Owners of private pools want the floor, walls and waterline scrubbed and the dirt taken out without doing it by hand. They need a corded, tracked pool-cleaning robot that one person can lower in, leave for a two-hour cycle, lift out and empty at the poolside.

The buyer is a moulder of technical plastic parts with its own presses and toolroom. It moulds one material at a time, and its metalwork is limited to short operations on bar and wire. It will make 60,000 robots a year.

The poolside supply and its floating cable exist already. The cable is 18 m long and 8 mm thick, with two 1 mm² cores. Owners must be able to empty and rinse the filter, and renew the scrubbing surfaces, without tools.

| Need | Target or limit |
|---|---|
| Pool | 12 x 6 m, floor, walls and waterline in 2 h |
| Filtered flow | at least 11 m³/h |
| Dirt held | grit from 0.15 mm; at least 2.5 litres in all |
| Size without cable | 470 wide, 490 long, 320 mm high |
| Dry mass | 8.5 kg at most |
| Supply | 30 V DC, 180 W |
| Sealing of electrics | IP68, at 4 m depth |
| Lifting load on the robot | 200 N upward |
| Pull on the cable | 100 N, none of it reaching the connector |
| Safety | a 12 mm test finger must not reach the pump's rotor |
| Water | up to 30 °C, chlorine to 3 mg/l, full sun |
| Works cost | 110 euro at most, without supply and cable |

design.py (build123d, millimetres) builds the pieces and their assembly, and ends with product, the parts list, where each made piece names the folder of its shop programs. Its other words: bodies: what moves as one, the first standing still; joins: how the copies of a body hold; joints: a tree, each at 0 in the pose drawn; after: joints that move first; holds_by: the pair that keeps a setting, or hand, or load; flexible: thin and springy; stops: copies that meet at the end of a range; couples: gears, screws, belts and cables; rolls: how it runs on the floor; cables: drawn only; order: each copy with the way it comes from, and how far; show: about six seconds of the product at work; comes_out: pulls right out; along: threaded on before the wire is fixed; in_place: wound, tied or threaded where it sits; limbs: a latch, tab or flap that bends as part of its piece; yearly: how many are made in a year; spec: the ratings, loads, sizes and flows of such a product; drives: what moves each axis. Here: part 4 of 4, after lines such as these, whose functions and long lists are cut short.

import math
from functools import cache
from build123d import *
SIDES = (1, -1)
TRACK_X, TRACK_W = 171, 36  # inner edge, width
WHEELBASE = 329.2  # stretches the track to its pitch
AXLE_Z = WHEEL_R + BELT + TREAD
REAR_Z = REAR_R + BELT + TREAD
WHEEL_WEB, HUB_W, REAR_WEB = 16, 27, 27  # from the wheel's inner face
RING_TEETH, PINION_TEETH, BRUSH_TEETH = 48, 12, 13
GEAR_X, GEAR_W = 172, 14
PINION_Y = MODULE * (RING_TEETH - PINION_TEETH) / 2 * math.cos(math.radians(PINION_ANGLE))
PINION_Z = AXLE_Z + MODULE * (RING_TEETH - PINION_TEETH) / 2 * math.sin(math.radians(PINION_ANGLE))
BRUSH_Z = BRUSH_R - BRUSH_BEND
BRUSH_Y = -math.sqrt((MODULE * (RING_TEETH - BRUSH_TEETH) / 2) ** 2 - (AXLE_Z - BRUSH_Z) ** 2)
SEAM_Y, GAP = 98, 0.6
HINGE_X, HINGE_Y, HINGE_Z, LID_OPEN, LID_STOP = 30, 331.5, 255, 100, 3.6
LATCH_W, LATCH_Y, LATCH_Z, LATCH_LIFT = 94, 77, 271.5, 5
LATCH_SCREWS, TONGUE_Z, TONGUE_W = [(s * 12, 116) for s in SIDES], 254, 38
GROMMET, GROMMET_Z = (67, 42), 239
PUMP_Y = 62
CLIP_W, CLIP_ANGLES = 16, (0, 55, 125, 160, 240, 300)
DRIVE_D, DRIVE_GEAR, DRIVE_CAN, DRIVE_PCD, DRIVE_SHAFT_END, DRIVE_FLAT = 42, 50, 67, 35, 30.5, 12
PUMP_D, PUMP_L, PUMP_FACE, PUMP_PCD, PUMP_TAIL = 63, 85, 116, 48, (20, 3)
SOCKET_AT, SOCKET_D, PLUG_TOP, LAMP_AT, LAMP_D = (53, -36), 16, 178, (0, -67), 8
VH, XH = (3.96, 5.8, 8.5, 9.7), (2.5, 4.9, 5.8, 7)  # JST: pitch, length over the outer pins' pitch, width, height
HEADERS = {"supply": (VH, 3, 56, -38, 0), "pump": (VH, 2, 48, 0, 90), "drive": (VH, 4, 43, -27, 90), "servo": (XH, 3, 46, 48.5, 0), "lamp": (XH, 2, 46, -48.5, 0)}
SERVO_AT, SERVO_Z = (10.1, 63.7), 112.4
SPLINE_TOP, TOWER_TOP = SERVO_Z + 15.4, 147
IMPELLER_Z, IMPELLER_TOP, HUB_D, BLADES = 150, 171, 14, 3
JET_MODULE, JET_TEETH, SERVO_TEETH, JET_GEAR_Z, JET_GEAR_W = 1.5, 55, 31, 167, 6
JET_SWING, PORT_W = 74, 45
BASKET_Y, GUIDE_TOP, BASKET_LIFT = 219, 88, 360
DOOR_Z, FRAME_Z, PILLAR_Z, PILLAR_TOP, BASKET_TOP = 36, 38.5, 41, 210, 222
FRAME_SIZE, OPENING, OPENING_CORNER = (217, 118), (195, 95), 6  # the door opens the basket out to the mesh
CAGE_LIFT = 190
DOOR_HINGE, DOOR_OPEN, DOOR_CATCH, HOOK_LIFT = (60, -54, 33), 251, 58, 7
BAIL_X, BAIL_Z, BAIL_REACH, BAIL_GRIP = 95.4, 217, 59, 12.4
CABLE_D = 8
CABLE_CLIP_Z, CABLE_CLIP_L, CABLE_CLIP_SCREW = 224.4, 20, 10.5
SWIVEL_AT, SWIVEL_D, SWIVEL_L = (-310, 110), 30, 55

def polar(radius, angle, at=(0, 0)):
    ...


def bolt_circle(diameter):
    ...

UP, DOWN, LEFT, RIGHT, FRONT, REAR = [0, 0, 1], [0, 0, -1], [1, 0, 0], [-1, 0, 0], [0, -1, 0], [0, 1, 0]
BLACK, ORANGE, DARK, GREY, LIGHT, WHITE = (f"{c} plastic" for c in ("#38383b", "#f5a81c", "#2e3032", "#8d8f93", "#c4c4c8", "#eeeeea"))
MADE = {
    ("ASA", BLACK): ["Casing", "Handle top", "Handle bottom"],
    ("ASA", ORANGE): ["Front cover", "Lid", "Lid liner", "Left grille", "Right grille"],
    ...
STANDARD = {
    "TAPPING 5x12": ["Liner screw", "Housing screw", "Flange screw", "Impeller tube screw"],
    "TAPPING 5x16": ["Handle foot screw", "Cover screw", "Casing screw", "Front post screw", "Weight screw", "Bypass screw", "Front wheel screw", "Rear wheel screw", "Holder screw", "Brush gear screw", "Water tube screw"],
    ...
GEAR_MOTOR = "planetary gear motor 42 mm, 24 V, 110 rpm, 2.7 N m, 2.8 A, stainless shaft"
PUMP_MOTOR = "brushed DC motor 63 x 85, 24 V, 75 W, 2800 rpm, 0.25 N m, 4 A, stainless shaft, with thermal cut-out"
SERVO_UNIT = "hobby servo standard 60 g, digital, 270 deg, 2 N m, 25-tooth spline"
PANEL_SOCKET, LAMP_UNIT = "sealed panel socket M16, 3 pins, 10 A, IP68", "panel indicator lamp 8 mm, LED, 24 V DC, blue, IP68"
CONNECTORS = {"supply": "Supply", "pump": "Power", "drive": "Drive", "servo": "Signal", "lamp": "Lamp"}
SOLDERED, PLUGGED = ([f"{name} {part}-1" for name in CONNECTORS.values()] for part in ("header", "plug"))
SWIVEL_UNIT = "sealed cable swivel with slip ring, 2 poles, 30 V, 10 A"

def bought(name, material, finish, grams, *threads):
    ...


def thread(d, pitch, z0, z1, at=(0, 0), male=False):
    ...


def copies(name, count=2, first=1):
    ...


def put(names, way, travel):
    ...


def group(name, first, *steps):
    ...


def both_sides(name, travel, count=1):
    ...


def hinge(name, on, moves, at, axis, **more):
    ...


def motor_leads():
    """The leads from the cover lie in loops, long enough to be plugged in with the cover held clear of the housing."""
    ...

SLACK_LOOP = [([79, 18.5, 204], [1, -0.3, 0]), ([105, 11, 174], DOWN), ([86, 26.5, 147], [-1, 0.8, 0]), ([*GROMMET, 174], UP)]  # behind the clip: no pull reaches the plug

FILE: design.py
SUPPLY_CABLE = [([SOCKET_AT[0], PUMP_Y + SOCKET_AT[1], PLUG_TOP], UP), *SLACK_LOOP, ([*GROMMET, CABLE_CLIP_Z - CABLE_CLIP_L / 2], UP), ([*GROMMET, CABLE_CLIP_Z + CABLE_CLIP_L / 2], UP),
                ([38, 44, 276], [-1, 0, 0.8]), ([-4, 28, 293], [-1, -0.6, 0.15]),
                ([-68, -12, 282], [-1, -0.6, -0.55]), ([-138, -54, 217], [-1, -0.5, -1.25]), ([-205, -80, 131], [-1, -0.3, -1.3]), ([-285, -55, 38], [-1, 1, -0.9]),
                ([SWIVEL_AT[0], SWIVEL_AT[1] - SWIVEL_L, SWIVEL_D / 2], REAR)]
LID_PARTS = ["Lid-1", "Lid liner-1", "Latch-1", *copies("Liner screw", 4), *copies("Latch screw")]
PANELS = [f"{size} {part}-{k}" for size in ("Long", "Short") for k in (1, 2) for part in ("grid", "mesh")]

product = {
    "name": "Corded twin-track pool cleaning robot",
    "yearly": 60000,
    "pieces": {
        **{name: {"folder": name.lower().replace(" ", "_"), "material": material, "finish": finish, **({"flexible": True} if name == "Basket spring" else {})}
           for (material, finish), names in MADE.items() for name in names},
        **{name: {"bought": size, "material": "stainless steel A2", "finish": "stainless steel"} for size, names in STANDARD.items() for name in names},
        **{f"{name} O-ring": {"bought": f"ORING {size}", "material": "rubber NBR"} for name, size in (("Cover", "164x4"), ("Drive", "47x4"), ("Pump", "25x3"), ("Screw", "3x1"))},
        **{name: bought("grooved pin 4 x 12, centre-grooved, ISO 8742", "stainless steel A2", "stainless steel", 1.2) for name in ("Lid pin", "Basket handle pin", "Door pin")},
        **{f"{name} seal": bought("rotary shaft seal 8 x 22 x 7, type AS, nbr, twin lip, stainless spring, greased", "rubber NBR", "black rubber", 5) for name in ("Drive", "Pump", "Servo")},
        **{f"{size} mesh": {**bought("polypropylene filter mesh, 100 micron", "PP", "white plastic", grams), "flexible": True} for size, grams in (("Long", 3), ("Short", 1.5))},
        "Gearbox screw": bought("flanged button head screw M3 x 10, ISO 7380-2", "stainless steel A2", "stainless steel", 0.8, thread(3, 0.5, 0, -10, male=True)),
        **{name: {"bought": "BEARING 608"} for name in ("Drive bearing", "Drive bearing ring")},
        "Gearbox": bought(GEAR_MOTOR, "steel and zinc", "steel", 350, *[thread(3, 0.5, 0, -8, at) for at in bolt_circle(DRIVE_PCD)]),
        "Drive motor": bought(GEAR_MOTOR, "zinc steel", "grey zinc steel", 340),
        "Drive shaft": bought(GEAR_MOTOR, "stainless steel 316", "stainless steel", 14, thread(3, 0.5, DRIVE_SHAFT_END, DRIVE_SHAFT_END - 8)),
        "Pump motor": bought(PUMP_MOTOR, "zinc steel", "grey zinc steel", 950, *[thread(3, 0.5, 0, -8, at) for at in bolt_circle(PUMP_PCD)]),
        "Pump shaft": bought(PUMP_MOTOR, "stainless steel 316", "stainless steel", 23, thread(3, 0.5, IMPELLER_TOP - 3 - PUMP_FACE, IMPELLER_TOP - 11 - PUMP_FACE)),
        "Servo": bought(SERVO_UNIT, "pa6, glass-filled", "black plastic", 58.8),
        "Servo output": bought(SERVO_UNIT, "brass", "brass", 1.2),
        "Socket": bought(PANEL_SOCKET, "PA6", "black plastic", 10, thread(SOCKET_D, 1.5, 0, -12, male=True), thread(18, 1, 6, 16, male=True)),
        "Socket gasket": bought("flat gasket 16 x 22 x 1, EPDM", "rubber EPDM", "black rubber", 0.2),
        "Lamp gasket": bought("flat gasket 8 x 10 x 1, EPDM", "rubber EPDM", "black rubber", 0.03),
        "Socket nut": bought("lock nut M16 x 1.5, nylon", "PA6", "black plastic", 1, thread(SOCKET_D, 1.5, 0, -4)),
        "Cable plug": bought("sealed cable plug, 3 pins, 10 A, IP68, with strain relief", "PA6", "black plastic", 18, thread(18, 1, 6, 16)),
        "Status lamp": bought(LAMP_UNIT, "stainless steel 316", "#3c78ff plastic", 4.6, thread(LAMP_D, 0.75, 0, -16, male=True)),
        "Lamp nut": bought("panel nut M8 x 0.75", "brass, nickel-plated", "nickel", 0.6, thread(LAMP_D, 0.75, 0, -2)),
        **{f"{name} {part}": bought(f"JST {family} {part}, {HEADERS[lead][1]} ways, {amperes} A", "PA6", WHITE, grams)
           for lead, name in CONNECTORS.items() for part in ("header", "plug") for family, amperes, grams in [("VH", 10, 1) if HEADERS[lead][0] is VH else ("XH", 3, 0.4)]},
        "Desiccant": bought("silica gel bag, 10 g", "silica gel in fabric", "tan fabric", 10),
        "Swivel body": bought(SWIVEL_UNIT, "PP", WHITE, 35),
        "Swivel cap": bought(SWIVEL_UNIT, "PP", WHITE, 30),
    },
    "bodies": {
        "frame": ["Chassis-1"],
        "pinion": ["Drive shaft-1", "Drive bearing ring-1", "Pinion hub-1", "Pinion-1", "Pinion screw-1"],
        "left wheel": ["Front wheel-1"],
        "right wheel": ["Front wheel-2"],
        "roller": ["Roller tube-1", "Roller skin-1", *copies("Rear adaptor"), *copies("Rear wheel"), *copies("Rear wheel screw")],
        "brush": ["Brush tube-1", "Brush skin-1", "Long adaptor-1", "Short adaptor-1", "Brush gear-1", "Brush gear screw-1"],
        "impeller": ["Pump shaft-1", "Impeller-1", "Impeller screw-1"],
        "jet duct": ["Adjusting tube-1"],
        "servo": ["Servo output-1", "Servo spacer-1", "Servo pin-1", "Servo gear-1"],
        "lid": LID_PARTS,
        "basket": ["Lower frame-1", "Upper frame-1", *PANELS, *copies("Pillar", 4), *copies("Lower frame screw", 4), *copies("Upper frame screw", 4), *copies("Basket handle pin"), *copies("Door pin")],
        "basket handle": ["Basket handle-1"],
        "cage": ["Coarse filter-1"],
        "door": ["Basket door-1", "Valve-1"],
        "swivel": ["Swivel cap-1"],
        "cable clip": [*copies("Cable clip"), *copies("Cable clip screw")],
    },
    "joins": [
        *[[name, "Casing-1", "snap"] for name in ("Left grille-1", "Right grille-1")], ["Lens-1", "Casing-1", "glue"], ["Grommet-1", "Front cover-1", "snap"],
        *[[name, "Chassis-1", "snap"] for name in ("Drain flap-1", *copies("Long strip"), *copies("Short strip"), *copies("Side panel"))],
        *[[name, "Chassis-1", "press"] for name in copies("Rear sleeve")],  # a light taper fit: its keys and the wheel's hub are what hold it
        *[[name, "Chassis-1", "press"] for name in copies("Basket spring")],  # the end coil grips its peg; the basket only stands on the free end
        *[[name, "Casing-1", "press"] for name in copies("Lid pin")],
        ["Roller skin-1", "Roller tube-1", "snap"], ["Brush skin-1", "Brush tube-1", "snap"],
        ["Brush bushing-1", "Left holder-1", "press"], ["Brush bushing-2", "Right holder-1", "press"],  # a light taper fit: key, collar and adaptor are what hold it
        ["Drive seal-1", "Drive flange-1", "press"], ["Pump seal-1", "Pump holder-1", "press"], ["Servo seal-1", "Unit cover-1", "press"],
        ["Drive bearing-1", "Drive flange-1", "press"], ["Drive bearing ring-1", "Drive shaft-1", "press"], ["Servo spacer-1", "Servo output-1", "press"],
        ["Cover O-ring-1", "Unit cover-1", "press"],  # stretched on the spigot, and squeezed by the housing
        *[[name, rim, "snap"] for name in copies("Closing clip", len(CLIP_ANGLES)) for rim in ("Unit cover-1", "Motor housing-1")],
        *[[name, "Board-1", "solder"] for name in SOLDERED],
        *[[*pair, "press"] for pair in zip(PLUGGED, SOLDERED)],  # held by contacts and lock as sold
        *[[mesh, grid, "weld"] for grid, mesh in zip(PANELS[::2], PANELS[1::2])],
        *[[name, "Upper frame-1", "press"] for name in copies("Basket handle pin")],
        *[[name, "Lower frame-1", "press"] for name in copies("Door pin")],
        ["Valve-1", "Basket door-1", "snap"],
    ],
    "joints": [
        hinge("drive", "frame", "pinion", (-GEAR_X, PINION_Y, PINION_Z), LEFT),
        hinge("right wheel", "frame", "right wheel", (-TRACK_X - HUB_W / 2, 0, AXLE_Z), LEFT),
        hinge("left wheel", "frame", "left wheel", (TRACK_X + HUB_W / 2, 0, AXLE_Z), LEFT),
        hinge("roller", "frame", "roller", (0, WHEELBASE, REAR_Z), LEFT),
        hinge("brush", "frame", "brush", (0, BRUSH_Y, BRUSH_Z), LEFT),
        hinge("impeller", "frame", "impeller", (0, PUMP_Y, PUMP_FACE), UP),
        hinge("jet", "frame", "jet duct", (0, PUMP_Y, JET_GEAR_Z), UP, range=[-JET_SWING, JET_SWING]),
        hinge("servo", "frame", "servo", (SERVO_AT[0], PUMP_Y + SERVO_AT[1], SPLINE_TOP), UP),
        hinge("lid", "frame", "lid", (0, HINGE_Y, HINGE_Z), RIGHT, range=[0, LID_OPEN], after={"latch": LATCH_LIFT}, holds_by=["Latch-1", "Front cover-1"]),
        {"name": "basket", "type": "slide", "on": "frame", "moves": "basket", "at": [0, BASKET_Y, DOOR_Z], "axis": UP, "range": [0, BASKET_LIFT], "after": {"latch": LATCH_LIFT, "lid": LID_OPEN}, "comes_out": True,
         "holds_by": "hand"},  # in use the latched lid presses it down on its two springs
        {"name": "cage", "type": "slide", "on": "basket", "moves": "cage", "at": [0, BASKET_Y, PILLAR_TOP], "axis": UP, "range": [0, CAGE_LIFT], "after": {"latch": LATCH_LIFT, "lid": LID_OPEN}, "comes_out": True, "holds_by": "hand"},
        hinge("basket handle", "basket", "basket handle", (0, BASKET_Y, BAIL_Z), LEFT, range=[0, 180], after={"latch": LATCH_LIFT, "lid": LID_OPEN}, holds_by="hand"),
        hinge("door", "basket", "door", (0, BASKET_Y + DOOR_HINGE[1], DOOR_HINGE[2]), RIGHT, range=[0, DOOR_OPEN], after={"latch": LATCH_LIFT, "lid": LID_OPEN, "basket": BASKET_LIFT, "door hook": HOOK_LIFT}, holds_by=["Basket door-1", "Lower frame-1"]),
        hinge("cable clip", "frame", "cable clip", (*GROMMET, CABLE_CLIP_Z), UP, range=[-10, 10], slack=True),  # a nipple on the cable, which twists with it
        hinge("swivel", "frame", "swivel", (*SWIVEL_AT, SWIVEL_D / 2), REAR),
    ],
    "limbs": [
        {"name": "latch", "of": "Latch-1", "box": [[-50, 70, 228], [50, SEAM_Y + 2.5, 275]], "at": [0, SEAM_Y + 2.5, TONGUE_Z + 1], "axis": RIGHT, "range": [0, LATCH_LIFT]},
        {"name": "door hook", "of": "Basket door-1", "box": [[-14, 55, PILLAR_Z], [14, 66, 70]], "at": [0, BASKET_Y + FRAME_SIZE[1] / 2 + 1.4, PILLAR_Z], "axis": RIGHT, "range": [0, HOOK_LIFT]},
    ],
    "stops": [{"joint": "lid", "at": LID_OPEN, "between": ["Lid-1", "Casing-1"]}, {"joint": "door", "at": DOOR_OPEN, "between": ["Basket door-1", "Lower frame-1"]}],
    "couples": [
        {"follows": "right wheel", "drive": "drive", "ratio": PINION_TEETH / RING_TEETH, "between": ["Front wheel-2", "Pinion-1"]},
        {"follows": "brush", "drive": "right wheel", "ratio": RING_TEETH / BRUSH_TEETH, "between": ["Brush gear-1", "Front wheel-2"]},
        {"follows": "roller", "drive": "right wheel", "between": ["Rear wheel-2", "Front wheel-2"], "belt": "Track-2"},
        {"follows": "left wheel", "drive": "roller", "between": ["Front wheel-1", "Rear wheel-1"], "belt": "Track-1"},
        {"follows": "servo", "drive": "jet", "ratio": -JET_TEETH / SERVO_TEETH, "between": ["Servo gear-1", "Adjusting tube-1"]},
    ],
    "drives": [
        {"joint": "drive", "by": ["Gearbox-1", "Drive shaft-1"], "rated": 2.7, "peak": 3.4, "speed": 660},
        {"joint": "impeller", "by": ["Pump motor-1", "Pump shaft-1"], "rated": 0.25, "peak": 0.4, "speed": 16800},  # pumps about 15 cubic metres an hour against 11 kPa
        {"joint": "jet", "by": ["Servo-1", "Servo output-1"], "rated": 0.9, "peak": 2.7, "speed": 180},
    ],
    "rolls": {"along": FRONT, "wheels": [["roller", "Roller skin-1"]], "driven_by": "roller"},
    # Rails. 30 V, 6 A from the poolside supply, which limits its current and whose switch stops all drives: blue cable, swivel, socket, J1, then a 7 A fuse on the board.
    # Pump motor: 30 V chopped to 24 V, 4 A, by a MOSFET with freewheel diode, and a shunt whose amplifier gives 0.5 V an ampere; red and black wires from J2. The motor has a thermal cut-out of its own.
    # Drive motor: 30 V chopped to 24 V, 2.8 A (limited to 3.6 A), by a DRV8874 bridge, whose current and fault signals tell the controller of a jam; red and black wires from J3.
    # Servo: 6 V, 3 A from a TPS5430, and its pulse; three wires from J4. Status lamp: 15 mA through a transistor; wires from J5.
    # Controller and tilt sensor with gyro: 3.3 V, 50 mA from a linear regulator on the 6 V rail; both are on the board.
    # The controller slows the pump so that the two motors together take 135 W at most.
    "cables": [
        {"d": CABLE_D, "finish": "#1c5c9c rubber", "through": [["frame", at, way] for at, way in SUPPLY_CABLE]},
        *motor_leads(),
    ],
    "order": [
        group("flange", "Drive flange-1", put(["Drive bearing-1", "Drive bearing ring-1"], LEFT, 35)),
        group("drive", ["Gearbox-1", "Drive motor-1", "Drive shaft-1"], put("@flange", RIGHT, 55), put(copies("Screw O-ring", 4), RIGHT, 35), put(copies("Gearbox screw", 4), RIGHT, 40),
              put("Drive seal-1", RIGHT, 30), put("Drive O-ring-1", LEFT, 120)),
        group("pump", ["Pump motor-1", "Pump shaft-1"], put("Pump holder-1", UP, 60), put(copies("Pump screw", 4), UP, 60), put("Pump seal-1", UP, 50), put("Pump O-ring-1", UP, 45)),
        group("servo", ["Servo-1", "Servo output-1"], put("Servo spacer-1", UP, 10)),
        group("cover", "Unit cover-1", put("Servo seal-1", UP, 15), put("@servo", DOWN, 25), put(copies("Servo screw"), DOWN, 40), put("@pump", DOWN, 90), put(copies("Pump holder screw", 3), DOWN, 105),
              put(["Socket gasket-1", "Lamp gasket-1"], UP, 30), put(["Socket-1", "Status lamp-1"], UP, 65), put(["Socket nut-1", "Lamp nut-1"], DOWN, 105), put("Cover O-ring-1", DOWN, 105)),
        group("board", "Board-1", put(SOLDERED, UP, 15)),
        group("float", "Float housing-1", put("Float-1", UP, 45), put("Water tube floor-1", UP, 10), put(copies("Float screw"), UP, 55)),
        group("motor unit", "Motor housing-1", put("Desiccant-1", UP, 75), put("Board holder-1", UP, 75), put(copies("Board holder screw"), UP, 70), put("@board", UP, 50), put(copies("Board screw", 3), UP, 55),
              put("@drive", RIGHT, 120), put(copies("Flange screw"), RIGHT, 55), put(PLUGGED, UP, 45), put("@cover", UP, 105),
              *[put(f"Closing clip-{k + 1}", (*polar(1, a), 0), 15) for k, a in enumerate(CLIP_ANGLES)],  # each is hooked on below, then snapped over the top
              put(["Servo pin-1", "Impeller-1"], UP, 45), put("Impeller screw-1", UP, 35), put("Impeller tube-1", UP, 50), put(copies("Impeller tube screw", 3), UP, 55),
              put("Adjusting tube-1", UP, 20), put("Servo gear-1", UP, 55), put("@float", UP, 90), put("Water tube-1", UP, 45), put(copies("Water tube screw", 4), UP, 90), put(copies("Water floor screw", 6), UP, 90)),
        group("cable clip", "Cable clip-1", put("Cable clip-2", (*polar(-1, -JET_SWING), 0), 15), *[put(f"Cable clip screw-{k + 1}", (*polar(s, -JET_SWING), 0), 20) for k, s in enumerate(SIDES)]),
        group("left holder", "Left holder-1", put("Brush bushing-1", RIGHT, 20)),
        group("right holder", "Right holder-1", put("Brush bushing-2", LEFT, 20)),
        group("brush", "Brush tube-1", {"put": ["Brush skin-1"], "in_place": "wound"}, put("Short adaptor-1", LEFT, 30), put("Long adaptor-1", RIGHT, 30), put("@left holder", LEFT, 45), put("@right holder", RIGHT, 55)),
        group("roller", "Roller tube-1", {"put": ["Roller skin-1"], "in_place": "wound"}, *both_sides("Rear adaptor", 30)),
        group("left track", ["Front wheel-1", "Rear wheel-1"], put("Track-1", RIGHT, 45)),
        group("right track", ["Front wheel-2", "Rear wheel-2"], put("Track-2", LEFT, 45)),
        group("handle", "Handle top-1", put("Handle bottom-1", DOWN, 60), put(copies("Handle screw"), DOWN, 65)),
        group("casing", "Casing-1", put("Lens-1", REAR, 30), put("Front cover-1", UP, 45), put("@handle", UP, 60), put(copies("Handle foot screw", 4), DOWN, 160)),
        group("lid", "Lid-1", put("Lid liner-1", DOWN, 50), put("Latch-1", FRONT, 35), put(copies("Liner screw", 4) + copies("Latch screw"), DOWN, 50)),
        *[group(grid, grid, put(mesh, way, 5)) for grid, mesh, way in zip(PANELS[::2], PANELS[1::2], (REAR, FRONT, RIGHT, LEFT))],
        group("door", "Basket door-1", put("Valve-1", UP, 15)),
        group("basket", "Lower frame-1", put(copies("Pillar", 4), UP, 25), put(copies("Lower frame screw", 4), DOWN, 25), put([f"@{grid}" for grid in PANELS[::2]], UP, 175),
              put("Upper frame-1", UP, 10), put(copies("Upper frame screw", 4), UP, 25), put("Basket handle-1", UP, 15), *both_sides("Basket handle pin", 35), put("@door", DOWN, 45), *both_sides("Door pin", 60), put("Coarse filter-1", UP, CAGE_LIFT)),
        {"put": ["Chassis-1"]},
        put(["Drain flap-1", *copies("Long strip"), *copies("Short strip")], DOWN, 75),
        put([*copies("Bypass flap"), *copies("Basket spring"), "Rear weight-1"], UP, 225), put(copies("Bypass cover"), UP, 225), put(copies("Bypass screw", 4), DOWN, 25), put(copies("Weight screw"), UP, 155),
        # The cable's plug is passed through the front cover before the clip goes on; the loop behind the clip lets the casing be held aside meanwhile
        {"put": ["@motor unit"], "path": [[24, 0, 0], [0, 0, 220]]}, put(copies("Housing screw", 4), DOWN, 55), put("Cable plug-1", UP, 130), put("@cable clip", UP, 50),
        put("Pinion hub-1", RIGHT, 35), put("Pinion-1", RIGHT, 35), put("Pinion screw-1", RIGHT, 30),
        put("@brush", DOWN, 95), *both_sides("Holder screw", 55, 2), put("Brush gear-1", RIGHT, 35), put("Brush gear screw-1", RIGHT, 40),
        put("@roller", REAR, 85), *both_sides("Rear sleeve", 45), *both_sides("Wheel bushing", 40),
        put("@left track", LEFT, 40), put("@right track", RIGHT, 40),
        *both_sides("Wheel disk", 20), *both_sides("Front wheel screw", 30), *both_sides("Rear wheel screw", 30), *both_sides("Side panel", 55),
        put("@casing", UP, 180), put(copies("Cover screw") + copies("Casing screw"), UP, 70), put(copies("Front post screw"), DOWN, 170),
        put("Left grille-1", LEFT, 60), put("Right grille-1", RIGHT, 60), put("Grommet-1", UP, 15),
        put("@basket", UP, 265), put("@lid", UP, 70), *both_sides("Lid pin", 190),
        put(["Swivel body-1", "Swivel cap-1"], UP, 40),
    ],
    "show": [
        {"move": {"drive": 720, "impeller": 2160}, "seconds": 1.6, "steady": True},
        {"move": {"drive": 1080, "impeller": 3240, "jet": JET_SWING}, "seconds": 0.8, "steady": True},
        {"move": {"drive": 0, "impeller": 5400, "jet": -JET_SWING}, "seconds": 1.8, "steady": True},
        {"move": {"jet": 0, "latch": LATCH_LIFT}, "seconds": 0.3},
        {"move": {"lid": LID_OPEN}, "seconds": 0.9},
        {"move": {"basket handle": 90}, "seconds": 0.4},
        {"move": {"basket": 200}, "seconds": 0.9},
    ],
    "spec": {"grams": 7500, "volts": 30, "watts": 180, "ip": 68, "size": [None, 438, 288], "loads": [{"on": "Handle top-1", "newtons": 200, "way": UP}]},
}
